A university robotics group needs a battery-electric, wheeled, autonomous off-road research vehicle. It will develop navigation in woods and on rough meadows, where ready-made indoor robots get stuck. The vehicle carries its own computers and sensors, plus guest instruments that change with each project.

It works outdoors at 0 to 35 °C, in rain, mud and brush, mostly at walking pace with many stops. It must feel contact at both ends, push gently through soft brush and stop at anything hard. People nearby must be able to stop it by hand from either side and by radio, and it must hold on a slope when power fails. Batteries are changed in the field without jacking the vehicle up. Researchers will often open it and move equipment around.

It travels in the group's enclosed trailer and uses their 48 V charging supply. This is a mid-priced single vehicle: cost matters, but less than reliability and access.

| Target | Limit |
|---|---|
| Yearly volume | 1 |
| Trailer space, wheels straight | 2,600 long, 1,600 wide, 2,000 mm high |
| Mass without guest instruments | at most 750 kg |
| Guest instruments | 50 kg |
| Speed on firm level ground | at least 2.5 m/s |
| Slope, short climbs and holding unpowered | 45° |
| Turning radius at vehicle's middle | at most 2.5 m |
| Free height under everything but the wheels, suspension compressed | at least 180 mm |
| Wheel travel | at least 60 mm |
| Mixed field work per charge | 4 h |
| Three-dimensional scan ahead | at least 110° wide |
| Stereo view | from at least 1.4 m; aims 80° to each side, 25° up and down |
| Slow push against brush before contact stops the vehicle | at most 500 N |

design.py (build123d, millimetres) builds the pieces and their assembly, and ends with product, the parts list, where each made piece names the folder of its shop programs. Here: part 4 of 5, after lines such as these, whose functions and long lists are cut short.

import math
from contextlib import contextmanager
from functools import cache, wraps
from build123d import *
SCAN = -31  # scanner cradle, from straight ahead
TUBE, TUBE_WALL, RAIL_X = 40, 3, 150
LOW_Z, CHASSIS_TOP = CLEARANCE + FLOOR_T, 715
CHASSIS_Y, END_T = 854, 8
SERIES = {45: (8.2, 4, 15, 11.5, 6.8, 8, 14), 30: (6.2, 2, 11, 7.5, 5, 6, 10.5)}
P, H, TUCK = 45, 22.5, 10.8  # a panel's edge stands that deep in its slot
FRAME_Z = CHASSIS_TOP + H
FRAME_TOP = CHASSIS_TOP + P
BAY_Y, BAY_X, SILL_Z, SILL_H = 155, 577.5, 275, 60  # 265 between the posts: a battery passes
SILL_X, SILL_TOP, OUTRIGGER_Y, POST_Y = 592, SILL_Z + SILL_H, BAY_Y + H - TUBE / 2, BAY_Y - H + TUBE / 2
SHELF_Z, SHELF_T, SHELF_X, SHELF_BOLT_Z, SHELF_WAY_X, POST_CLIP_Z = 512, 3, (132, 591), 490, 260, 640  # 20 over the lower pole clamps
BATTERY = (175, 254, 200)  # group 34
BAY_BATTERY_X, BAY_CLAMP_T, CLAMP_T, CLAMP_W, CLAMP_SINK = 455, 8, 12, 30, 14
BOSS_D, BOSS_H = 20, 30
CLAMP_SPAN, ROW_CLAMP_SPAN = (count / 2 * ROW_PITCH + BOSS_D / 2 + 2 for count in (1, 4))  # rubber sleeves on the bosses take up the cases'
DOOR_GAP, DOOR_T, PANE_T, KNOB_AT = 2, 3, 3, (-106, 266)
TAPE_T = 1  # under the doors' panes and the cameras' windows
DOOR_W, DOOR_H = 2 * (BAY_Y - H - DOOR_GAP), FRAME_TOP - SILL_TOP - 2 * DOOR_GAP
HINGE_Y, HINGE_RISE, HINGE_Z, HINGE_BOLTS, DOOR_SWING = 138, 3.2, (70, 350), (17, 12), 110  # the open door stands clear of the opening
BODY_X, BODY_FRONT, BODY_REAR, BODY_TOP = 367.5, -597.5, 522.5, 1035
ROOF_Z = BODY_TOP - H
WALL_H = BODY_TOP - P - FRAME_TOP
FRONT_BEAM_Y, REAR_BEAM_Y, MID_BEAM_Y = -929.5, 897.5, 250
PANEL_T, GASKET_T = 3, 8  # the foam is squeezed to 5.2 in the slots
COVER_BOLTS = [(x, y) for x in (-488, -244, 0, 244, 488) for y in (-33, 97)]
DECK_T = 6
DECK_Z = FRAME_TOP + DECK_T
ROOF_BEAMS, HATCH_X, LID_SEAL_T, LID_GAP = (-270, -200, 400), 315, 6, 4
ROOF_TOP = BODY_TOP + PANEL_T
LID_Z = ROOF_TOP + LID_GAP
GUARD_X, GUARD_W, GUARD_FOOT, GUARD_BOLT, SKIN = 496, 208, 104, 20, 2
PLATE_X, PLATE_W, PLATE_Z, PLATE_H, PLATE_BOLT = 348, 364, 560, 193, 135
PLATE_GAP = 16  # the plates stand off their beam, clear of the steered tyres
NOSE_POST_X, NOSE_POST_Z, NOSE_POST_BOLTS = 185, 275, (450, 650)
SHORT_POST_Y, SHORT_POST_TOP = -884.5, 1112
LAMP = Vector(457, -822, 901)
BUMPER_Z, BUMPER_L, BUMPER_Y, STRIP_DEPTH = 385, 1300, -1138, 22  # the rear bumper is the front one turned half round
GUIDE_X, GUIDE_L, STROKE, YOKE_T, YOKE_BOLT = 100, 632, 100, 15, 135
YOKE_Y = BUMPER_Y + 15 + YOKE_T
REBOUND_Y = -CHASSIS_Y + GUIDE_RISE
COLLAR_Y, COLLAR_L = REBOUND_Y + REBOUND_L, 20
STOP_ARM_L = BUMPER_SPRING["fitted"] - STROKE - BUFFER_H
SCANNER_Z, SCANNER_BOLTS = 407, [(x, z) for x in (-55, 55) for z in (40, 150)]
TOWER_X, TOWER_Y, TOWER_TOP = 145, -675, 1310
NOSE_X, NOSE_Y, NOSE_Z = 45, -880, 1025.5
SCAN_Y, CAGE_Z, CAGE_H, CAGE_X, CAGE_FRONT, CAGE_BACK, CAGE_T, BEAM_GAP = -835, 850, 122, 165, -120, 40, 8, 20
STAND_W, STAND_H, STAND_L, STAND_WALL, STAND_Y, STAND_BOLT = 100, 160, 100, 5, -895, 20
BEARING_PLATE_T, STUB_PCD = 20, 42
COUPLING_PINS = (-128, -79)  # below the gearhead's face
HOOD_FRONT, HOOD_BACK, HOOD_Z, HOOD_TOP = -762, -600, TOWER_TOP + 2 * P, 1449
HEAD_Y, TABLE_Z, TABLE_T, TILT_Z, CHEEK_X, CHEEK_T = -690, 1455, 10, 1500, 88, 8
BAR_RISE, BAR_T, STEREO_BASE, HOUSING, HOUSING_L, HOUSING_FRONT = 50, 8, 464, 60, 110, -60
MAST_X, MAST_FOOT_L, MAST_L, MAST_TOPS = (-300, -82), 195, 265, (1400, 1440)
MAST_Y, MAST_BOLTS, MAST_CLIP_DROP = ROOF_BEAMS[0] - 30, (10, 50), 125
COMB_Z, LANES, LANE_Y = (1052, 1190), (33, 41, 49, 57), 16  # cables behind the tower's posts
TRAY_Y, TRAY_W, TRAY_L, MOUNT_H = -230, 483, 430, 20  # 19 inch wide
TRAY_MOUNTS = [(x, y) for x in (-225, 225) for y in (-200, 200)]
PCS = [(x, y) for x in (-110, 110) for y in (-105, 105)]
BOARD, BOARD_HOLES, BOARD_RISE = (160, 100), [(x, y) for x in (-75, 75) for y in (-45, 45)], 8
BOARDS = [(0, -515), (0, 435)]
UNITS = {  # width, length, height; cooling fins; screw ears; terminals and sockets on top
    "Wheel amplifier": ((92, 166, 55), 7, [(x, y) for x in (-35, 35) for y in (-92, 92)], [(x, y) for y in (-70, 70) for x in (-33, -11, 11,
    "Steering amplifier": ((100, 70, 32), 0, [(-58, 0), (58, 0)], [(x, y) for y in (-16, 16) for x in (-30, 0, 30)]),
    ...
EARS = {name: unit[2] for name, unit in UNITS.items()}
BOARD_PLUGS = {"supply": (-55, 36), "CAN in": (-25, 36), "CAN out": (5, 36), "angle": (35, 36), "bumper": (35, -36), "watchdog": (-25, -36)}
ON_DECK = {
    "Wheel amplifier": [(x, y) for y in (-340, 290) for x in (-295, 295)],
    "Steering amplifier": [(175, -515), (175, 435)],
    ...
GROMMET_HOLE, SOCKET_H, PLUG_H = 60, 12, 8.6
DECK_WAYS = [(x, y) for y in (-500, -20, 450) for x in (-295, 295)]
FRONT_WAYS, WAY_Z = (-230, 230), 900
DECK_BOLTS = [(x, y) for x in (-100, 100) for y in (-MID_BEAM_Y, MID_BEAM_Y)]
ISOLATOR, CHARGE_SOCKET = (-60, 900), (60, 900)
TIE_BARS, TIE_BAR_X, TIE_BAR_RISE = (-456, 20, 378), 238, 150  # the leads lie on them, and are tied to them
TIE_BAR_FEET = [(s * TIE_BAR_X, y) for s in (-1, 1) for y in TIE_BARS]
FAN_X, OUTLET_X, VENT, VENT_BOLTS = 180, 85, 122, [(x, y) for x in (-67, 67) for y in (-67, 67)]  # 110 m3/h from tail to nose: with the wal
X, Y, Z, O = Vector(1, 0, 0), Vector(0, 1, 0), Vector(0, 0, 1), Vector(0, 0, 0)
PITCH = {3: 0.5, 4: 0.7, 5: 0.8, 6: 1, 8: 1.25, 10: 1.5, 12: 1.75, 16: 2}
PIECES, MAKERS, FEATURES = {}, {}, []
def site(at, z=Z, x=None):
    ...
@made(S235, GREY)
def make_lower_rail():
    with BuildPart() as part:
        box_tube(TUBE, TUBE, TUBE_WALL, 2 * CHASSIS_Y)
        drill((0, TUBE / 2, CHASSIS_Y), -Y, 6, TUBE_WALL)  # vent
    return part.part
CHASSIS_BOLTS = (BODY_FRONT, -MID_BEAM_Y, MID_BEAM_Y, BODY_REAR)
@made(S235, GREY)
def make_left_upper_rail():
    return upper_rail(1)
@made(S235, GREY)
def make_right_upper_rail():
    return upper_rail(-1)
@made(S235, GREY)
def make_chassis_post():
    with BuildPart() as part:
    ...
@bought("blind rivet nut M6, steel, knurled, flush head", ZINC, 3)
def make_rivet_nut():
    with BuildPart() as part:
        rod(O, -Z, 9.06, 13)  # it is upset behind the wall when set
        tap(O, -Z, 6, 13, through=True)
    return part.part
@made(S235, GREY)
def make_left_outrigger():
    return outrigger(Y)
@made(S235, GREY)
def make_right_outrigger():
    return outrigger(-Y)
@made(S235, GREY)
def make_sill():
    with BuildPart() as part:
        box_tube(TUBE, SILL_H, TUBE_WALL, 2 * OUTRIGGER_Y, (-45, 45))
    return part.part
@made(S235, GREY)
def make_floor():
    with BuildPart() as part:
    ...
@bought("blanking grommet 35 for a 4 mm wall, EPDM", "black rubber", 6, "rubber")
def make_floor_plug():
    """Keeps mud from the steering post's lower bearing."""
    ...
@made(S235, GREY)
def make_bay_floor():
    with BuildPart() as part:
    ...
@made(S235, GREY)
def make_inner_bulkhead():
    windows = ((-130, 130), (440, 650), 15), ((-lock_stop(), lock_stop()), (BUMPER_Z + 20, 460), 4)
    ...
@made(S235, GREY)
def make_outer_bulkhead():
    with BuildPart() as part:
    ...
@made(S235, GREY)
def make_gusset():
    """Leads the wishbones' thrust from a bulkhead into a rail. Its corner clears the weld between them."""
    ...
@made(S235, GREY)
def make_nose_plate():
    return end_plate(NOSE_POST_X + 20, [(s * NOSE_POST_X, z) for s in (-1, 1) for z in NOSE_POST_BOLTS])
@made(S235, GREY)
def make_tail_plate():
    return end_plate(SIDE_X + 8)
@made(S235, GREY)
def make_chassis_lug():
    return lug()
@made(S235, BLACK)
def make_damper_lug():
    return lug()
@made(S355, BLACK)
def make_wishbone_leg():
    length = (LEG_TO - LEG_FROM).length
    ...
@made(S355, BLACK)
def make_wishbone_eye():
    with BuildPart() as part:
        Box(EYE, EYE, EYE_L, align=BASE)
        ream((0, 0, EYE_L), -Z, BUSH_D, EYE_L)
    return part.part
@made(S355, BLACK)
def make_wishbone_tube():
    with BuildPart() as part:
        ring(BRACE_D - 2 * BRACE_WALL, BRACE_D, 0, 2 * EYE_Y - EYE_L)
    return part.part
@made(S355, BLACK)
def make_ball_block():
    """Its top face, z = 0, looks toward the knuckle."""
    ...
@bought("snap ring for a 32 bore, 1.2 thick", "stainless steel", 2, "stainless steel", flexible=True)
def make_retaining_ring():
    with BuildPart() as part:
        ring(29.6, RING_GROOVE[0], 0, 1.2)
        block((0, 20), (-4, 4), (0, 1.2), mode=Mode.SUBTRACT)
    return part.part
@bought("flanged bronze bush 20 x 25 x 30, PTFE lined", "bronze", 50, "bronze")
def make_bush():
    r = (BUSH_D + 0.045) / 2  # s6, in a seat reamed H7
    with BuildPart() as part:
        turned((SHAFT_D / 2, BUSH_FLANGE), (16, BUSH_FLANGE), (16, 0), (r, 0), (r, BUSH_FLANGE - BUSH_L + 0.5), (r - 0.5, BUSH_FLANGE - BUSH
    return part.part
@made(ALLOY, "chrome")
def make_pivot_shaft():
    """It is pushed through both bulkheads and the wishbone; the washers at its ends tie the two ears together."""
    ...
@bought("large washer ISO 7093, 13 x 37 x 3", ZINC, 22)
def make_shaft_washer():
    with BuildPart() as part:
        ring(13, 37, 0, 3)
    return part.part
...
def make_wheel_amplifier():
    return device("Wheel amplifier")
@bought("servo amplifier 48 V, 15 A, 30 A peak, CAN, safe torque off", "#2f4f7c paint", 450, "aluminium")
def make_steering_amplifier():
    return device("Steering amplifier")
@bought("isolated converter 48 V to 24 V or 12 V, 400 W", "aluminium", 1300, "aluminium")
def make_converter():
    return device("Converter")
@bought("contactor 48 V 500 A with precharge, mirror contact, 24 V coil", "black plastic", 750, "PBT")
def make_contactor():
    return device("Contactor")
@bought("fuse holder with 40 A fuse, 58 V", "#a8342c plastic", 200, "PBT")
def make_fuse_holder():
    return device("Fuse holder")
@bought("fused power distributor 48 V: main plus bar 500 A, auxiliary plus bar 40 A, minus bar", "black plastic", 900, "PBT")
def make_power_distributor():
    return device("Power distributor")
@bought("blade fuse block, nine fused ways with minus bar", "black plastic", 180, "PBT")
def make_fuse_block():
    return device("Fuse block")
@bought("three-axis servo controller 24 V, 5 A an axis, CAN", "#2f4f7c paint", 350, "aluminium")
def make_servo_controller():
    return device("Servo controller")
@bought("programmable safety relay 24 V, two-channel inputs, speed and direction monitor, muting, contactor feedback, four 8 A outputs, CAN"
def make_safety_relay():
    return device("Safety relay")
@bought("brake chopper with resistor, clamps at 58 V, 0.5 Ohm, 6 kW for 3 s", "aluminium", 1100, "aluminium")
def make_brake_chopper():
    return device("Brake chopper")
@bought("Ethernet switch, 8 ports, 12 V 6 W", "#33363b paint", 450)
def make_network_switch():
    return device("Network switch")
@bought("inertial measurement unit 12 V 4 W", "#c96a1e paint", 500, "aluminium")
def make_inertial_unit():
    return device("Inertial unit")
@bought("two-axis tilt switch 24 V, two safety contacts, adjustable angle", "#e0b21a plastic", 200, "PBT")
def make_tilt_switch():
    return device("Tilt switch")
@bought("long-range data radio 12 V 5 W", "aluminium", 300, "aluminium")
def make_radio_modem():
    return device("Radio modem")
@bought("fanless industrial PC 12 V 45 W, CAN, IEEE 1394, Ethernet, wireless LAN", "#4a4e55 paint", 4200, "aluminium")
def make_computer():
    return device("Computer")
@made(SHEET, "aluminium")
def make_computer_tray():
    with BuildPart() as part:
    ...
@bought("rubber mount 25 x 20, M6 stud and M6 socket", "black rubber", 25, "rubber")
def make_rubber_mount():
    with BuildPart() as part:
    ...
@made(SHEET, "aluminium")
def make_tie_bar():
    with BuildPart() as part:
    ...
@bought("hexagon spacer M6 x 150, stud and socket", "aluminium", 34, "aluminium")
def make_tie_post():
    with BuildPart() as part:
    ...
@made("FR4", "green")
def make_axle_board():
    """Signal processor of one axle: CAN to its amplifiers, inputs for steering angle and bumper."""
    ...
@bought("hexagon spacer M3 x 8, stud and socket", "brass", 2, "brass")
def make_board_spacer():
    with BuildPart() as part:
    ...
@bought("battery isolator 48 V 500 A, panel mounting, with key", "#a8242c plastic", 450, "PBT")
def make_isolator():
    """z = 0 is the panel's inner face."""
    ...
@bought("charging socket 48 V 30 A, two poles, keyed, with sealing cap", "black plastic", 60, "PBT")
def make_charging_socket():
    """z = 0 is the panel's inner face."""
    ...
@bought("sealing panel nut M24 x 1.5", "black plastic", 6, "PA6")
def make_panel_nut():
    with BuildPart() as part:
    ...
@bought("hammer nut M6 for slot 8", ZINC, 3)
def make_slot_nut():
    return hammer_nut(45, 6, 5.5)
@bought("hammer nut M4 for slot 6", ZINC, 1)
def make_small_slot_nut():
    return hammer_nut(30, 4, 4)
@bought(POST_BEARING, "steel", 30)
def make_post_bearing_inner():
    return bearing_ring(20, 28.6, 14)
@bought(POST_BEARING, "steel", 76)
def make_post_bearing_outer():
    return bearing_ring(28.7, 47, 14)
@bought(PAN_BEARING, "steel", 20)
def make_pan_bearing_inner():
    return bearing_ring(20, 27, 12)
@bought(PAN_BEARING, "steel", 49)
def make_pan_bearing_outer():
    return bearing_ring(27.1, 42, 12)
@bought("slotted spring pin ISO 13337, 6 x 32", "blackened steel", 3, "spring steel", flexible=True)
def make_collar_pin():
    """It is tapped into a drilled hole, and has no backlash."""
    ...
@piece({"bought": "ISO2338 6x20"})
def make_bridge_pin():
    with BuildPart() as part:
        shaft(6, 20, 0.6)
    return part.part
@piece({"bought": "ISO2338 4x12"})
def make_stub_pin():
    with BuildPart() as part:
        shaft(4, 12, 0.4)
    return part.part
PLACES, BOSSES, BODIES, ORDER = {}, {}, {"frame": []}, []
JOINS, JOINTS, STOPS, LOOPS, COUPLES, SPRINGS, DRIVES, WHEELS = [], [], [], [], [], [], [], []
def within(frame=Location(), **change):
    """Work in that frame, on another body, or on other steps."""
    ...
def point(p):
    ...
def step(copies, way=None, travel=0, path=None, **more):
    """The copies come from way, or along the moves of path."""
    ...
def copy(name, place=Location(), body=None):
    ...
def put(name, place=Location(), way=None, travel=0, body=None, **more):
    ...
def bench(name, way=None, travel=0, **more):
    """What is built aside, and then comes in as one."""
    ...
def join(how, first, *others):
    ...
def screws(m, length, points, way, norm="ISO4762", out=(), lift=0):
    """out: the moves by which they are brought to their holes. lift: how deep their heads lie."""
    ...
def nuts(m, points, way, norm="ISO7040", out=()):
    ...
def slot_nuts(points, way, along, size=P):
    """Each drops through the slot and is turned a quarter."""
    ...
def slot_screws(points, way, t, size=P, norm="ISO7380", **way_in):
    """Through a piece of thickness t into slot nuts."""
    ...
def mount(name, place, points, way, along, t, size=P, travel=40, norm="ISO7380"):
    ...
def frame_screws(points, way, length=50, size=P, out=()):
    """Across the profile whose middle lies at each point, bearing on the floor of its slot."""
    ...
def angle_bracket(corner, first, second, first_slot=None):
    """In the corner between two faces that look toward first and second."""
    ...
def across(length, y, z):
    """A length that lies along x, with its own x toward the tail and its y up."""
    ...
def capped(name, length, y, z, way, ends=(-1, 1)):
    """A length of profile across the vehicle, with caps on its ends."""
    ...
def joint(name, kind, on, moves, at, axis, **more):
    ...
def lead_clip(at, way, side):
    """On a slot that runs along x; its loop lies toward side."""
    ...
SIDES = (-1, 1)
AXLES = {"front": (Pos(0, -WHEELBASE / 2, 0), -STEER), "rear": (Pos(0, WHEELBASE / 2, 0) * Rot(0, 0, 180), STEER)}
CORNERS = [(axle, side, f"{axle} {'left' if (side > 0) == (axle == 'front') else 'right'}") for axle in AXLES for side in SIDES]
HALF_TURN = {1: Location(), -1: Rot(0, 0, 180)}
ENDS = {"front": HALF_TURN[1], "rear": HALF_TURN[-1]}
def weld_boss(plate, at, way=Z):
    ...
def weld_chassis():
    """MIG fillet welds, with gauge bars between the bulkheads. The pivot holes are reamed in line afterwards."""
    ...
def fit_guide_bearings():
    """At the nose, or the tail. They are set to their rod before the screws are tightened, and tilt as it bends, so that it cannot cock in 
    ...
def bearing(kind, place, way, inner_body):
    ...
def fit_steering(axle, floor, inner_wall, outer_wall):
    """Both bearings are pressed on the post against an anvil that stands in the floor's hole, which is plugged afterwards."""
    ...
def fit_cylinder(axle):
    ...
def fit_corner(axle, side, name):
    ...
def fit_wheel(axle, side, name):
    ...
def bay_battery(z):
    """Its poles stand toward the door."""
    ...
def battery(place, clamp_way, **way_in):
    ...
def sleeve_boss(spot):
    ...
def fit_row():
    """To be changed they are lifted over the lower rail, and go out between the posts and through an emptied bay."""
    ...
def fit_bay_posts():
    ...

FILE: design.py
def fill_bay(s):
    """Everything goes in and out through the door, with the wheels on: the upper battery slides on its shelf, the lower one is lifted over the sill."""
    inner, outer = BAY_BATTERY_X - CLAMP_SPAN, BAY_BATTERY_X + CLAMP_SPAN
    low, high = (z + BATTERY[2] - CLAMP_SINK for z in (SILL_Z, SHELF_Z))
    for x in (inner, outer):
        sleeve_boss((x, 0, SILL_Z))
    battery(bay_battery(SILL_Z), lambda _: [X * 200], path=[Z * (SILL_H + 5), X * 300])
    put("Bay battery clamp", Pos(BAY_BATTERY_X, 0, low), X, 300)
    screws(8, 180, [(x, 0, low + BAY_CLAMP_T) for x in (inner, outer)], Z, "ISO4017")
    with bench(f"shelf {s}", X, 500):
        shelf = put("Battery shelf", Pos(SHELF_MID, 0, 0))
        weld_boss(shelf, (inner, 0, SHELF_Z))
        weld_boss(shelf, (outer, 0, SHELF_Z - SHELF_T - BOSS_H), -Z)  # underneath, out of the battery's way
        sleeve_boss((inner, 0, SHELF_Z))
        join("snap", shelf, put("Wall grommet", Pos(SHELF_WAY_X, 0, SHELF_Z - SHELF_T), Z, 20))
        screws(8, 180, [(inner, 0, high + BAY_CLAMP_T)], Z, "ISO4017")
    for e in SIDES:
        screws(6, 16, [(RAIL_X, e * (SHELF_HALF - SHELF_T), SHELF_BOLT_Z)], Y * -e, "ISO7380", [X * 60, Z * -100])
        screws(6, 30, [(BAY_X, e * (SHELF_HALF - SHELF_T), SHELF_BOLT_Z)], Y * -e, "ISO7380", [X * 100])
        lead_clip((BODY_X + P, e * BAY_Y, CHASSIS_TOP), -Z, Y * -e)
    battery(bay_battery(SHELF_Z), lambda _: [X * 200], way=X, travel=300)
    join("press", put("Shelf spacer", Pos(outer, 0, SHELF_Z), path=[Z * 16, X * 100]), put("Boss sleeve", Pos(outer, 0, SHELF_Z), path=[Z * (BOSS_H + 5), X * 100]))
    put("Bay battery clamp", Pos(BAY_BATTERY_X, 0, high), X, 300)
    screws(8, 180, [(outer, 0, high + BAY_CLAMP_T)], Z, "ISO4017")
    return shelf


def fit_bays():
    shelves = {}
    for s in SIDES:
        spot = Vector(s * RAIL_X, H - BAY_Y, POST_CLIP_Z)
        put("Lead clip", site(spot, Y, Z), path=[Y * 40, X * s * 500])
        screws(6, 12, [spot + Y * 2], Y, "ISO7380", [X * s * 500])
        lead_clip((s * 230, -s * MID_BEAM_Y, CHASSIS_TOP), -Z, X * s)
        with within(HALF_TURN[s]):
            shelves[s] = fill_bay(s)
    return shelves


def fit_bumper(body, nose_ball):
    """At the nose, or the tail."""
    face = -CHASSIS_Y - END_T
    for x in (-YOKE_BOLT, YOKE_BOLT):
        put("Bumper arm", site((x, face, BUMPER_Z), -Y), -Y, 40)
        screws(12, 30, [(x, -CHASSIS_Y, BUMPER_Z)], Y, "ISO4017", [X * x])
        buffer = put("Buffer", site((x, face - STOP_ARM_L, BUMPER_Z), -Y), -Y, 20)
    for x in (-GUIDE_X, GUIDE_X):
        with within(body=body):
            rebound = put("Rebound buffer", site((x, REBOUND_Y, BUMPER_Z), Y), Z, 400)
            collar = put("Stop collar", site((x, COLLAR_Y, BUMPER_Z), Y, Z), Z, 400)
            guide = put("Guide rod", site((x, YOKE_Y, BUMPER_Z), Y, Z), -Y, GUIDE_L)
            join("press", guide, rebound)
            join("press", put("Collar pin", Pos(x, COLLAR_Y + COLLAR_L / 2, BUMPER_Z - 16), Z, 40), collar, guide)
        spring = put("Bumper spring", site((x, YOKE_Y, BUMPER_Z), Y), -Y, 260, body)
        SPRINGS.append({"copy": spring, "from": [body, point((x, YOKE_Y, BUMPER_Z))], "to": ["frame", point((x, face, BUMPER_Z))]})
    step([copy("Travel sensor", site((0, face, BUMPER_Z), -Y, X)), copy("Travel rod", site((0, YOKE_Y, BUMPER_Z), Y), body)], -Y, 180)
    screws(5, 12, [(x, face - 4, BUMPER_Z) for x in (-20, 20)], -Y)
    scanner = Pos(0, face, SCANNER_Z)
    step([copy("Low scanner", scanner), copy("Scanner window", scanner)], -Y, 60)
    screws(8, 16, [(x, -CHASSIS_Y, SCANNER_Z + z) for x, z in SCANNER_BOLTS], Y)
    with within(body=body):
        yoke = put("Bumper yoke", site((0, YOKE_Y, BUMPER_Z), -Y, X), -Y, 40)
        screws(12, 35, [(x, YOKE_Y - YOKE_T, BUMPER_Z) for x in (-GUIDE_X, GUIDE_X)], -Y, "ISO10642")
        with within(HALF_TURN[-1]):
            y = -BUMPER_Y
            bar = put("Bumper bar", across(BUMPER_L, y, BUMPER_Z), Y, 40)
            frame_screws([(x, y, BUMPER_Z) for x in (-YOKE_BOLT, YOKE_BOLT)], Y, 35, 30)
            frame_screws([(0, y, BUMPER_Z)], Y, 50, 30)
            join("glue", bar, put("Safety edge", across(BUMPER_L, y + 15, BUMPER_Z), Y, 40))
            for e in SIDES:
                join("press", bar, put("Bumper cap", site((e * BUMPER_L / 2, y, BUMPER_Z), X * e, Y), X * e, 20))
    joint(body, "slide", "frame", body, (GUIDE_X, face, BUMPER_Z), Y, range=[0, STROKE])
    STOPS.extend([{"joint": body, "at": 0, "between": [rebound, nose_ball]}, {"joint": body, "at": STROKE, "between": [yoke, buffer]}])


def fit_frame():
    under = [(s * RAIL_X, y, CHASSIS_TOP) for s in SIDES for y in CHASSIS_BOLTS]
    with bench("body frame", Z, 100):
        put("Tower beam", across(INNER_W, TOWER_Y, FRAME_Z))
        for s, name in ((-1, "Right side rail"), (1, "Left side rail")):
            put(name, site((s * BODY_X, RAIL_TO, FRAME_Z), -Y, X), X * s, 30)
        for y in CHASSIS_BOLTS:
            put("Deck beam" if abs(y) == MID_BEAM_Y else "Cross beam", across(INNER_W, y, FRAME_Z), Z, 60)
        put("Rear beam", across(REAR_BEAM_L, REAR_BEAM_Y, FRAME_Z), Y, 30)
        frame_screws([(s * BODY_X, REAR_BEAM_Y, FRAME_Z) for s in SIDES], Y)
        capped("Front beam", FRONT_BEAM_L, FRONT_BEAM_Y, FRAME_Z, -Y)
        for s in SIDES:
            frame_screws([(s * BODY_X, y, FRAME_Z) for y in (TOWER_Y, -MID_BEAM_Y, MID_BEAM_Y)], X * s)
            angle_bracket((s * (BODY_X - H), RAIL_FROM, FRAME_Z), X * -s, Y)
            put("Nose rail", site((s * TOWER_X, RAIL_FROM, FRAME_Z), Y, X), Z, 60)
            for e in SIDES:
                put("Bay arm", site((s * (BODY_X + H), e * BAY_Y, FRAME_Z), X * s, Y), X * s, 30)
            frame_screws([(s * BODY_X, e * BAY_Y, FRAME_Z) for e in SIDES], X * -s, out=[Z * 80])
            put("Short post", Pos(s * BODY_X, SHORT_POST_Y, FRAME_TOP), Z, 30)
            for y, turn in ((BODY_FRONT, 180 if s < 0 else 270), (BODY_REAR, 90 if s < 0 else 0)):
                put("Corner post", Pos(s * BODY_X, y, FRAME_TOP) * Rot(0, 0, turn), Z, 30)
            frame_screws([(s * BODY_X, y, FRAME_Z) for y in (SHORT_POST_Y, BODY_FRONT, BODY_REAR)], -Z)
            angle_bracket((s * BODY_X, SHORT_POST_Y + H, FRAME_TOP), Z, Y)
        frame_screws([(s * TOWER_X, FRONT_BEAM_Y, FRAME_Z) for s in SIDES], -Y)
        slot_nuts(under, -Z, X)
    for x, y, z in under:
        slot_screws([(x, y, z)], -Z, TUBE_WALL, norm="ISO4762", out=[Y * (70 if y == BODY_FRONT else 1), X * 5 * x], lift=TUBE)
    for s in SIDES:
        screws(8, 65, [(s * (BAY_X + H), e * BAY_Y, FRAME_Z) for e in SIDES], X * s, "ISO7380")
        spots = [(s * NOSE_POST_X, -CHASSIS_Y - END_T, z) for z in NOSE_POST_BOLTS]
        with bench(f"nose post {s}", X * s, 120):
            put("Nose post", Pos(s * NOSE_POST_X, RAIL_FROM + H, NOSE_POST_Z))
            slot_nuts(spots, Y, Z)
        slot_screws(spots, Y, END_T)
        angle_bracket((s * NOSE_POST_X, RAIL_FROM, CHASSIS_TOP), -Z, -Y, X)


def fit_device(name, x, y, z):
    put(name, Pos(x, y, z), Z, 40)
    screws(5, 10, [(x + u, y + v, z + 4) for u, v in EARS[name]], Z)


def fit_electronics():
    deck = mount("Deck", Pos(0, 0, FRAME_TOP), [(x, y, FRAME_TOP) for x, y in DECK_BOLTS], Z, X, DECK_T, travel=400)
    for x, y in DECK_WAYS:
        join("snap", deck, put("Deck grommet", Pos(x, y, FRAME_TOP), Z, 20))
    for name, spots in ON_DECK.items():
        for x, y in spots:
            fit_device(name, x, y, DECK_Z)
    for x, y in BOARDS:
        step([copy("Board spacer", Pos(x + u, y + v, DECK_Z)) for u, v in BOARD_HOLES], Z, 20)
        put("Axle board", Pos(x, y, DECK_Z + BOARD_RISE), Z, 30)
        screws(3, 6, [(x + u, y + v, DECK_Z + BOARD_RISE + 1.6) for u, v in BOARD_HOLES], Z)
    step([copy("Rubber mount", Pos(x, y + TRAY_Y, DECK_Z)) for x, y in TRAY_MOUNTS], Z, 20)
    put("Computer tray", Pos(0, TRAY_Y, DECK_Z + MOUNT_H), Z, 100)
    top = DECK_Z + MOUNT_H + DECK_T
    screws(6, 12, [(x, y + TRAY_Y, top) for x, y in TRAY_MOUNTS], Z, "ISO7380")
    for x, y in PCS:
        fit_device("Computer", x, y + TRAY_Y, top)
    step([copy("Tie post", Pos(x, y, DECK_Z)) for x, y in TIE_BAR_FEET], Z, 20)
    step([copy("Tie bar", Pos(0, y, DECK_Z + TIE_BAR_RISE)) for y in TIE_BARS], Z, 20)
    screws(6, 16, [(x, y, DECK_Z + TIE_BAR_RISE + DECK_T) for x, y in TIE_BAR_FEET], Z, "ISO7380")


def fit_cradle():
    top, middle = CAGE_Z + CAGE_H, (CAGE_FRONT + CAGE_BACK) / 2
    spots = [(x, SCAN_Y + y, FRAME_TOP) for x, y in FOOT_BOLTS]
    foot = mount("Lower bearing plate", Pos(0, SCAN_Y, FRAME_TOP + BEARING_PLATE_T), spots, Z, Y, BEARING_PLATE_T, norm="ISO4762")
    outer, inner = bearing("Pan", Pos(0, SCAN_Y, FRAME_TOP + BEARING_PLATE_T - 12), Z, "cradle")
    join("press", foot, outer)
    with bench("cradle", Z, 60), within(Pos(0, SCAN_Y, 0) * Rot(0, 0, SCAN), body="cradle"):
        floor = put("Cradle floor", Pos(0, 0, CAGE_Z))
        inside = Pos(0, 0, CAGE_Z + CAGE_T)
        step([copy(name, inside) for name in ("Pan scanner", "Optics hood", "System plug")], Z, 30)
        put("Interface box", inside, Z, 30)
        for s in SIDES:
            put("Cradle wall", site((s * (CAGE_X - WALL_T), middle, CAGE_Z + CAGE_H / 2), X * s, Y * s), X * s, 30)
        screws(5, 16, [(x, y, CAGE_Z) for x, y in WALL_BOLTS + SCANNER_FEET + BOX_FEET], -Z, "ISO7380")
        roof = put("Cradle roof", Pos(0, 0, top - CAGE_T), Z, 30)
        screws(5, 16, [(x, y, top) for x, y in WALL_BOLTS], Z, "ISO7380")
        for s in SIDES:
            put("Cradle guard", site((0, CAGE_FRONT, CAGE_Z + CAGE_H / 2), -Y, X * s), -Y, 30)
        screws(4, 10, [(s * x, CAGE_FRONT - PANEL_T, z) for s in SIDES for x in GUARD_BOLTS for z in (CAGE_Z + CAGE_T / 2, top - CAGE_T / 2)], -Y, "ISO7380")
        stubs = []
        for name, plate, z, way in (("Lower stub", floor, CAGE_Z, -Z), ("Upper stub", roof, top, Z)):
            stubs.append(put(name, site((0, 0, z), way, X), way, 30))
            screws(5, 12, [(x, y, z + way.Z * 5) for x, y in STUB_BOLTS], way)
            for x, y in STUB_PINS:
                join("press", put("Stub pin", site((x, y, z + way.Z * 5), -way), way, 15), stubs[-1], plate)
    join("press", stubs[0], inner)
    return stubs[1]

def fit_tower(stub):
    """The upper bearing's plate is set to the stub before its screws are tightened; the coupling takes up what offset the drive has."""
    drive = Pos(0, SCAN_Y, NOSE_TOP + STAND_H - STAND_WALL)

    def pin_coupling(z, shaft_copy):
        with within(drive * Rot(0, 0, SCAN), body="cradle"):
            join("press", put("Collar pin", site((0, -16, z), Y), Y, 36), coupling, shaft_copy)

    with bench("tower", Z, 400):
        put("Tower rung", across(TOWER_GAP, TOWER_Y, NOSE_Z))
        for s in SIDES:
            put("Tower post", Pos(s * TOWER_X, TOWER_Y, FRAME_TOP) * HALF_TURN[s], X * s, 30)
            frame_screws([(s * TOWER_X, TOWER_Y, NOSE_Z)], X * s)
            put("Nose beam", site((s * NOSE_X, TOWER_Y - H, NOSE_Z), -Y, X), -Y, 30)
        frame_screws([(s * NOSE_X, TOWER_Y, NOSE_Z) for s in SIDES], Y)
        capped("Nose end", 2 * NOSE_X + P, NOSE_Y, NOSE_Z, -Y)
        frame_screws([(s * NOSE_X, NOSE_Y, NOSE_Z) for s in SIDES], -Y)
        plate = mount("Upper bearing plate", site((0, SCAN_Y, UPPER_BEARING_Z), -Z, -X), [(s * NOSE_X, SCAN_Y + PLATE_REAR_BOLT, NOSE_Z - H) for s in SIDES], -Z, Y, BEARING_PLATE_T)
        outer, inner = bearing("Pan", Pos(0, SCAN_Y, UPPER_BEARING_Z), -Z, "cradle")
        join("press", plate, outer)
        put("Drive stand", site((0, STAND_Y, NOSE_TOP + STAND_H / 2), Y, X), Z, 30)
        screws(8, 80, [(s * STAND_BOLT, NOSE_Y, UPPER_BEARING_Z) for s in SIDES], -Z, "ISO7380")
        nuts(8, [(s * STAND_BOLT, NOSE_Y, NOSE_TOP + STAND_WALL) for s in SIDES], Z, out=[Y * -60])
        with bench("pan drive", path=[Y * 80, Z * 150]):
            gearhead, output = copy("Pan gearhead", drive), copy("Pan output", drive * Rot(0, 0, SCAN), "cradle")
            step([gearhead, copy("Pan motor", drive), output])
            coupling = put("Pan coupling", drive * Rot(0, 0, SCAN), -Z, 30, "cradle")
            pin_coupling(COUPLING_PINS[1], output)
        screws(5, 12, [(x, SCAN_Y + y, NOSE_TOP + STAND_H) for x, y in GEAR_BOLTS], Z)
        put("Stereo camera", Pos(0, *STEREO_AT), -Y, 50)
        screws(4, 10, [(STAND_W / 2, STEREO_AT[0] + y, STEREO_AT[1]) for y in STEREO_BOLTS], X, "ISO7380")
        for s, z in ((s, z) for s in SIDES for z in COMB_Z):
            spot = (s * TOWER_X, TOWER_Y + H, z)
            mount("Cable comb", site(spot, Z * -s, X * -s), [spot], Y, Z, 4)
        for s in SIDES:
            spot = (s * TOWER_X, TOWER_Y - H, CAGE_Z + CAGE_H / 2)
            slot_nuts([spot], -Y, Z)
            put("Buffer", site(spot, -Y), -Y, 15)  # the cradle's wall meets it at 66.5 degrees
    join("glue", stub, inner)  # retaining compound
    for s in SIDES:
        screws(8, 70, [(s * TOWER_X, TOWER_Y, CHASSIS_TOP - TUBE_WALL)], -Z, out=[X * s * 700], lift=TUBE - TUBE_WALL)
    pin_coupling(COUPLING_PINS[0], stub)
    joint("scanner pan", "hinge", "frame", "cradle", (0, SCAN_Y, UPPER_BEARING_Z), Z, range=[-65 - SCAN, 65 - SCAN])
    DRIVES.append({"joint": "scanner pan", "by": [gearhead, output], "rated": 8, "peak": 16, "speed": 150, "brake": False})
    for s in SIDES:
        angle_bracket((s * TOWER_X, TOWER_Y - H, FRAME_TOP), Z, -Y)
    capped("Tower cap", 2 * TOWER_X + P, TOWER_Y, TOWER_TOP + H, Z, [-1])  # the stop receiver covers its other end
    for s in SIDES:
        put("Top beam", site((s * TOWER_X, HOOD_FRONT, HOOD_Z - H), Y, -X), Z, 30)
    frame_screws([(s * TOWER_X, TOWER_Y, HOOD_Z - H) for s in SIDES], Z, 100)
    with within(site((TOWER_X + H, HOOD_FRONT + 38, HOOD_Z - H), Z, -Y)):
        mount("Stop receiver", Location(), [(x, 0, 0) for x in (-16, 16)], Y, X, 3)


def fit_head():
    mount("Head tray", Pos(0, HOOD_MID, HOOD_Z) * Rot(0, 0, -90), [(x, y, HOOD_Z) for x, y in TRAY_BOLTS], Z, Y, PANEL_T)
    seat = Pos(0, HEAD_Y, HOOD_Z + PANEL_T)
    servo, flange = copy("Head servo", seat), copy("Head flange", seat, "head")
    step([servo, flange], Z, 100)
    screws(5, 16, [(x, HEAD_Y + y, HOOD_Z + PANEL_T + 5) for x, y in SERVO_BOLTS], Z)
    for e in SIDES:
        nuts(5, [(x, HEAD_Y + y, HOOD_Z) for x, y in SERVO_BOLTS if y * e > 0], -Z, out=[Y * e * 200])
    put("Hood", Location(), Z, 110)
    screws(8, 16, [(s * TOWER_X, HOOD_FRONT - SKIN, HOOD_Z - H) for s in SIDES], -Y, "ISO7380")
    joint("head pan", "hinge", "frame", "head", (0, HEAD_Y, TABLE_Z - 30), Z, range=[-90, 90])
    joint("head tilt", "hinge", "head", "cameras", (0, HEAD_Y, TILT_Z), X, range=[-30, 30])
    with within(Pos(0, HEAD_Y, 0), body="head"):
        put("Pan table", Pos(0, 0, TABLE_Z), Z, 30)
        screws(5, 16, [(x, y, TABLE_Z + TABLE_T) for x, y in TABLE_BOLTS], Z, "ISO10642")
        tilt, axle = copy("Tilt servo", Pos(0, 0, TILT_Z)), copy("Tilt shaft", Pos(0, 0, TILT_Z), "cameras")
        step([tilt, axle], Z, 30)
        screws(5, 12, [(x, y, TABLE_Z + TABLE_T + 4) for x, y in TILT_FEET], Z)
    DRIVES.append({"joint": "head pan", "by": [servo, flange], "rated": 5, "peak": 10, "speed": 60, "brake": False})
    DRIVES.append({"joint": "head tilt", "by": [tilt, axle], "rated": 5, "peak": 10, "speed": 60, "brake": True})  # no brake: its worm locks itself
    top = BAR_RISE + BAR_T
    with within(Pos(0, HEAD_Y, TILT_Z), body="cameras"):
        for s in SIDES:
            put("Tilt cheek", site(X * s * CHEEK_X, X * s, Y * s), X * s, 30)
            screws(5, 16, [(s * (CHEEK_X + CHEEK_T), y, z) for y, z in CHEEK_BOLTS], X * s)
        with bench("camera bar", Z, 30):
            put("Camera bar", Pos(0, 0, BAR_RISE))
            spots = [(x, 0, top) for x in RIB_BOLTS]
            with bench("camera rib", Z, 20):
                put("Camera rib", across(224, 0, top + 15))
                slot_nuts(spots, -Z, X, 30)
            slot_screws(spots, -Z, BAR_T, 30)
            for x in (-STEREO_BASE / 2, STEREO_BASE / 2):
                front = site((x, HOUSING_FRONT, top + HOUSING / 2), Y, X)
                housing = put("Camera housing", front, Z, 30)
                step([copy(name, Pos(x, 0, top + 3)) for name in ("Camera", "Camera plug")], Y, 120)
                screws(4, 16, [(x, y, BAR_RISE) for y in CAMERA_BOLTS], -Z, "ISO7380")
                visor = put("Camera visor", front, -Y, 30)
                tape = put("Window tape", front * Pos(0, 0, -2 - TAPE_T), -Y, 30)
                join("glue", visor, housing, tape)
                join("glue", tape, put("Camera window", front * Pos(0, 0, -4 - TAPE_T), -Y, 30))
                with bench(f"camera back at {x:g}", Y, 30):
                    back = put("Camera back", front * Pos(0, 0, HOUSING_L))
                    join("press", back, put("Insert", site((x, BACK_BOLT, top + 3), -Z), -Z, 15))  # melted in
                    join("snap", back, put("Cable bush", front * Pos(0, 0, HOUSING_L), Y, 15))
                screws(4, 20, [(x, BACK_BOLT, BAR_RISE)], -Z, "ISO7380")
        screws(4, 16, [(s * (CHEEK_X + CHEEK_T / 2), y, top) for s in SIDES for y in BAR_BOLTS], Z)


def close_body():
    middle, slot = (BODY_FRONT + BODY_REAR) / 2, SERIES[P][0] / 2
    sides = [("Side", "Side", Vector(s * BODY_X, middle), X * s, INNER_L) for s in SIDES] + [("Front", "End", Vector(0, BODY_FRONT), -Y, INNER_W), ("Rear", "End", Vector(0, BODY_REAR), Y, INNER_W)]
    for k, (name, seal, at, out, _) in enumerate(sides):
        with bench(f"panel {k + 1}", Z, 620), within(site(at + Z * (FRAME_TOP + WALL_H / 2) + out * (slot - PANEL_T), out, Z.cross(out))):
            sheet = put(name + " panel")
            join("glue", sheet, put(seal + " gasket", Pos(0, 0, -GASKET_T), -Z, 20))
            for unit, x in ((unit, s * x) for side, unit, x in (("Front", "Outlet filter", OUTLET_X), ("Rear", "Filter fan", FAN_X)) if side == name for s in SIDES):
                put(unit, Pos(x, 0, PANEL_T), Z, 70)
                screws(4, 8, [(x + u, v, PANEL_T + 4) for u, v in VENT_BOLTS], Z, "ISO7380")
            if name == "Side":
                for x, y in COVER_BOLTS:
                    join("crimp", sheet, put("Rivet nut", Pos(x, y, PANEL_T), Z, 20))
                step([copy("Lid spacer", Pos(x, y, PANEL_T)) for x, y in COVER_BOLTS], Z, 15)
                with bench(f"side cover {k + 1}", Z, 40):
                    cover = put("Side cover", Pos(0, 0, PANEL_T + LID_GAP))
                    join("glue", cover, put("Side cover gasket", Pos(0, 0, PANEL_T + LID_GAP - LID_SEAL_T), -Z, 20))
                screws(6, 16, [(x, y, 2 * PANEL_T + LID_GAP) for x, y in COVER_BOLTS], Z, "ISO7380")
            if name == "Front":
                for x in FRONT_WAYS:
                    join("snap", sheet, put("Wall grommet", Pos(x, WAY_Z - FRAME_TOP - WALL_H / 2), Z, 20))
            if name == "Rear":
                for unit, (x, z) in (("Isolator", ISOLATOR), ("Charging socket", CHARGE_SOCKET)):
                    with within(Pos(-x, z - FRAME_TOP - WALL_H / 2)):
                        put(unit, Location(), -Z, 60)
                        put("Panel nut", Pos(0, 0, PANEL_T), Z, 55)
    corners = [(BODY_X, BODY_REAR, 0), (-BODY_X, BODY_REAR, 90), (-BODY_X, BODY_FRONT, 180), (BODY_X, BODY_FRONT, 270)]
    with bench("roof frame", Z, 600):
        beams = []
        for y in ROOF_BEAMS:
            beams.append(put("Mast beam" if y == ROOF_BEAMS[0] else "Cross beam", across(INNER_W, y, ROOF_Z), Z, 60))
            if y == ROOF_BEAMS[0]:
                for _, _, at, out, length in sides[:2]:
                    put("Roof rail", site(at + Z * ROOF_Z - out.cross(Z) * length / 2, out.cross(Z), out), out, 30)
        for y, e in zip(ROOF_BEAMS, (-1, 1, -1)):
            for s in SIDES:
                angle_bracket((s * (BODY_X - H), y + e * H, ROOF_Z), X * -s, Y * e)
        for x, y, turn in corners:
            put("Corner cap", Pos(x, y, ROOF_Z) * Rot(0, 0, turn), Y * math.copysign(1, y), 30)
            screws(8, 25, [(x, y - math.copysign(H - 6, y), ROOF_Z)], Y * math.copysign(1, y))
        for _, _, at, out, length in sides[2:]:
            put("Roof end", site(at + Z * ROOF_Z - out.cross(Z) * length / 2, out.cross(Z), out), out, 60)
        for s in SIDES:
            screws(8, 25, [(s * (BODY_X - H + 6), y, ROOF_Z) for y in (BODY_FRONT, BODY_REAR)], X * s)
        spots = [(x, y, BODY_TOP) for x, y in LID_BOLTS]
        slot_nuts(spots, Z, X)
        roof = mount("Roof", Pos(0, 0, BODY_TOP), [(x, y, BODY_TOP) for x, y in ROOF_BOLTS], Z, X, PANEL_T)
        join("glue", roof, *beams)  # bedded in sealant, on the rounded rails too
        for x, lead in zip(MAST_X, MAST_LEADS):
            put("Mast foot", Pos(x, ROOF_BEAMS[0], ROOF_TOP), Z, 30)
            put("Roof gland", Pos(*lead, ROOF_TOP), Z, 20)
            put("Gland nut", site((*lead, BODY_TOP), -Z), -Z, 20)
        frame_screws([(x, ROOF_BEAMS[0], ROOF_Z) for x in MAST_X], -Z)
        put("Aerial", Pos(*AERIAL_AT, ROOF_TOP), Z, 30)
        nuts(12, [(*AERIAL_AT, BODY_TOP)], -Z, "ISO4035")
    screws(8, 25, [(x, y, ROOF_Z - H + 6) for x, y, _ in corners], Z)
    step([copy("Lid spacer", Pos(x, y, ROOF_TOP)) for x, y in LID_BOLTS], Z, 15)
    with bench("lid", Z, 60):
        lid = put("Lid", Pos(0, 0, LID_Z))
        join("glue", lid, *(put("Lid rib", site((s * LID_RIB_X, ROOF_BEAMS[1] + H + 10, LID_Z - 15), Y, X), -Z, 30) for s in SIDES))
        join("glue", lid, put("Lid gasket", Pos(0, 0, LID_Z - LID_SEAL_T), -Z, 40))
        top = LID_Z + PANEL_T
        for s in SIDES:
            with bench(f"payload rail {s}", Z, 20):
                put("Payload rail", site((s * PAYLOAD_X, ROOF_BEAMS[1] - LID_LAP, top + 15), Y, X))
                slot_nuts([(x, y, top) for x, y in RAIL_BOLTS if x * s > 0], -Z, Y, 30)
        slot_screws([(x, y, top) for x, y in RAIL_BOLTS], -Z, PANEL_T, 30)
        mount("Payload plate", Pos(0, LID_MID, top + 30), [(x, y, top + 30) for x, y in PAYLOAD_BOLTS], Z, Y, DECK_T, 30)
        for y in HANDLE_Y:
            put("Lid handle", Pos(0, y, top), Z, 20)
            screws(5, 12, [(s * HANDLE_X, y, LID_Z) for s in SIDES], -Z)
    slot_screws([p for p in spots if abs(p[0]) != PAYLOAD_X], Z, 2 * PANEL_T + LID_GAP)
    frame_screws([(x, y, top + 15) for x, y in LID_BOLTS if abs(x) == PAYLOAD_X], Z, 40, 30)


def fit_masts():
    for x, top, (lead_x, _) in zip(MAST_X, MAST_TOPS, MAST_LEADS):
        put("Mast", Pos(x, MAST_Y, top - MAST_L), -Y, 40)
        frame_screws([(x, MAST_Y, top - MAST_L + z) for z in MAST_BOLTS], -Y, 45, 30)
        with within(site((x - 15, MAST_Y + 15, SPLICE_Z), -X, Y)):
            mount("Mast splice", Location(), [(u, v, 0) for u, v in SPLICE_BOLTS], Z, Y, PANEL_T, 30)
        spot = (x, MAST_Y - 15, top - MAST_CLIP_DROP)
        mount("Mast clip", site(spot, -Y, X * (lead_x - x)), [spot], -Y, Z, 2, 30, travel=15)
    spot = (MAST_X[0], ROOF_BEAMS[0] + 15, MAST_KNOB_Z)
    slot_nuts([spot], Y, Z, 30)
    put("Mast knob", site(spot, Y), Y, 10)
    seat = Pos(MAST_X[0], MAST_Y, MAST_TOPS[0])
    step([copy("Receiver base", seat), copy("Receiver dome", seat * Pos(0, 0, 72))], Z, 40)
    put("Mast crossbar", site((CROSSBAR[0], MAST_Y, MAST_TOPS[1] + 15), X, Y), Z, 30)
    frame_screws([(MAST_X[1], MAST_Y, MAST_TOPS[1] + 15)], Z, 35, 30)
    with within(site((MAST_X[1] - 15, MAST_Y, MAST_TOPS[1] - 12), Z, Y)):
        mount("Compass", Location(), [(0, 0, z) for z in (-68, -84)], Y, Z, 3, 30, travel=15)


def fit_door(s, post, shelf):
    """It hangs flush between the bay's posts; the knob turns a cam into the slot of the far one."""
    door, latch = (f"{'left' if s > 0 else 'right'} {what}" for what in ("door", "latch"))
    face, foot = BAY_X + H, SILL_TOP + DOOR_GAP
    knob_at = Vector(face, KNOB_AT[0], foot + KNOB_AT[1])
    hinges = [Pos(face, HINGE_Y, foot + z) for z in HINGE_Z]
    hook_in = {"at": point((face - DOOR_T - LATCH_DEPTH, H - BAY_Y, foot)), "axis": [0, 0, 1], "angle": -5}
    with bench(door, path=[Y * 12 + X * 1.05, X * 60], turn=hook_in), within(body=door):
        with within(site((face - DOOR_T, 0, foot), X, Y)):
            frame, back = put("Door frame"), -TAPE_T - PANE_T
            tape = put("Door tape", Pos(0, 0, -TAPE_T), -Z, 20)
            join("glue", frame, tape)
            pane = put("Door pane", Pos(0, 0, back), -Z, 20)
            pad = put("Door strip", Pos(12 - DOOR_W / 2, SHELF_Z - 10 - foot, back - 3), -Z, 20)
            join("glue", pane, tape, pad, put("Door sign", Pos(3, 246, -TAPE_T), Z, 20))
            with within(Pos(*KNOB_AT)):
                bush, knob = copy("Latch bush"), copy("Door knob", body=latch)
                step([bush, knob], Z, 30)
                put("Latch nut", site(Z * back, -Z), -Z, 25)
                with within(body=latch):
                    cam = put("Latch cam", Location(), -Z, 10)
                    screws(4, 8, [Z * (-LATCH_DEPTH - 4)], -Z, "ISO7380")
        for place in hinges:
            hinge = copy("Hinge flap", place), copy("Hinge leaf", place, "frame")
            step(hinge, X, 10)
        screws(4, 8, [(face + 2, y, foot + z) for y, z in HINGE_HOLES], X, "ISO7380")
    screws(4, 8, [(face + 2, HINGE_Y + HINGE_BOLTS[0], foot + z) for _, z in HINGE_HOLES], X, "ISO7380")
    joint(door, "hinge", "frame", door, (face + HINGE_RISE, HINGE_Y, foot + HINGE_Z[0]), Z, range=[0, DOOR_SWING], after={latch: 90}, holds_by=[cam, post])
    joint(latch, "hinge", door, latch, knob_at, X, range=[0, 90], holds_by=[bush, knob])
    STOPS.extend([{"joint": door, "at": 0, "between": [pad, shelf]}, {"joint": door, "at": DOOR_SWING, "between": list(hinge)}])


def fit_outside(posts, shelves):
    for s in SIDES:
        for name, e, y, z, way in (("Front mudguard", -1, FRONT_BEAM_Y, FRAME_TOP, Z), ("Rear mudguard", 1, REAR_BEAM_Y, CHASSIS_TOP, -Z)):
            near, far = ([(s * GUARD_X + x, v, w) for x in (-GUARD_BOLT, GUARD_BOLT)] for v, w in ((e * BAY_Y, CHASSIS_TOP), (y, z)))
            slot_nuts(near, -Z, X)
            slot_nuts(far, way, X)
            put(name, Pos(s * GUARD_X, 0, 0) * HALF_TURN[e], path=[Y * e * 50, X * s * 250] if e < 0 else [Z * -35, Y * 42, X * s * 250])
            slot_screws(near, -Z, SKIN)
            slot_screws(far, way, SKIN)
        with within(HALF_TURN[s]):
            fit_door(s, posts[s], shelves[s])
            mount("Bay roof", Pos(0, 0, FRAME_TOP), [(x, y, FRAME_TOP) for x, y in BAY_ROOF_BOLTS], Z, X, SKIN)
        spots = [(s * PLATE_X + x, FRONT_BEAM_Y - H, FRAME_Z) for x in (-PLATE_BOLT, PLATE_BOLT)]
        slot_nuts(spots, -Y, X)
        step([copy("Plate spacer", site(spot, -Y)) for spot in spots], -Y, 20)
        put("Front plate", site((s * PLATE_X, FRONT_BEAM_Y - H - PLATE_GAP, PLATE_Z), -Y, X), -Y, 40)
        slot_screws(spots, -Y, PLATE_GAP + PANEL_T)
        with within(site((s * (BODY_X + H), SHORT_POST_Y, LAMP.Z), Y, Z * s)):
            mount("Lamp bracket", Location(), [(x, 0, 0) for x in (-16, 16)], Y, X, PANEL_T)
            put("Lamp", site((0, LAMP_OUT, LAMP_BACK), -Z), -Z, 60)
            screws(6, 12, [(0, LAMP_OUT, LAMP_BACK + PANEL_T)], Z, "ISO7380")
        with within(Pos(s * (REAR_BEAM_L / 2 - 40), REAR_BEAM_Y + H, FRAME_Z)):
            spots = [(x, 0, 0) for x in (-18, 18)]
            slot_nuts(spots, Y, X)
            step([copy("Stop box"), copy("Stop button", Pos(0, 40, 62))], Y, 30)
            slot_screws(spots, Y, 3)


@cache
def assemble():
    floor, inner_walls, outer_walls = weld_chassis()
    nose_balls = {}
    for axle, (frame, _) in AXLES.items():
        with within(ENDS[axle]):
            nose_balls[axle] = fit_guide_bearings()
        with within(frame):
            fit_steering(axle, floor, inner_walls[axle], outer_walls[axle])
    for axle, side, name in CORNERS:
        with within(AXLES[axle][0]):
            fit_corner(axle, side, name)
    fit_row()
    for axle, (frame, _) in AXLES.items():
        with within(frame):
            fit_cylinder(axle)
        with within(ENDS[axle]):
            fit_bumper(axle + " bumper", nose_balls[axle])
    with within(body="front bumper"):
        mount("Bumper apron", Location(), [(x, BUMPER_Y, BUMPER_Z - 15) for x in APRON_BOLTS], -Z, X, SKIN, 30)
    posts = fit_bay_posts()
    fit_frame()
    shelves = fit_bays()
    fit_electronics()
    close_body()
    fit_tower(fit_cradle())
    fit_head()
    fit_masts()
    fit_outside(posts, shelves)
    for corner in CORNERS:
        fit_wheel(*corner)

def copies(name):
    assemble()
    shape = MAKERS[name]()
    return [place * shape for place in PLACES[name]]


def parts_list():
    """The pieces, each bought one with its threads."""
    for name, entry in PIECES.items():
        threads = [f for f in getattr(MAKERS[name], "features", ()) if "m" in f]
        if threads and "bought" in entry:
            entry["threads"] = [{"male": f.get("male", False), "d": f["m"], "pitch": f.get("pitch") or PITCH[f["m"]], "from": list(f["at"]), "to": list(f["at"] + f["way"] * f["depth"])} for f in threads]
    return PIECES


# ---------------------------------------------------------------- Harness: held by clips, combs, tie bars and membrane entries, and free in a loop at each joint


def wire(d, *points, finish="black rubber"):
    """Along straight runs between the points, with bends of four diameters. A point is (x, y, z) on the frame or (body, point)."""
    spots = [(p[0], Vector(p[1])) if isinstance(p, tuple) and isinstance(p[0], str) else ("frame", Vector(p)) for p in points]
    runs = [b - a for (_, a), (_, b) in zip(spots, spots[1:])]
    stations = [(*spots[0], runs[0])]
    for k, ((body, p), before, after) in enumerate(zip(spots[1:], runs, runs[1:])):
        room = min(before.length * (0.9 if k == 0 else 0.48), after.length * (0.9 if k == len(runs) - 2 else 0.48))
        back = min(4 * d * math.tan(math.radians(before.get_angle(after)) / 2) + 1, room)
        stations += [(body, p - before.normalized() * back, before), (body, p + after.normalized() * back, after)]
    stations.append((*spots[-1], runs[-1]))
    return {"d": d, "finish": finish, "through": [[body, [round(v, 1) for v in p], [round(v, 3) for v in way.normalized()]] for body, p, way in stations]}


def socket(name, unit, k):
    (_, _, h), _, _, sockets = UNITS[name]
    x, y, z = (PCS[unit][0], PCS[unit][1] + TRAY_Y, DECK_Z + MOUNT_H + DECK_T) if name == "Computer" else (*ON_DECK[name][unit], DECK_Z)
    return Vector(x + sockets[k][0], y + sockets[k][1], z + h + SOCKET_H)


def board_plug(unit, name):
    return Vector(*BOARDS[unit], DECK_Z + BOARD_RISE + 1.6 + PLUG_H) + Vector(BOARD_PLUGS[name])
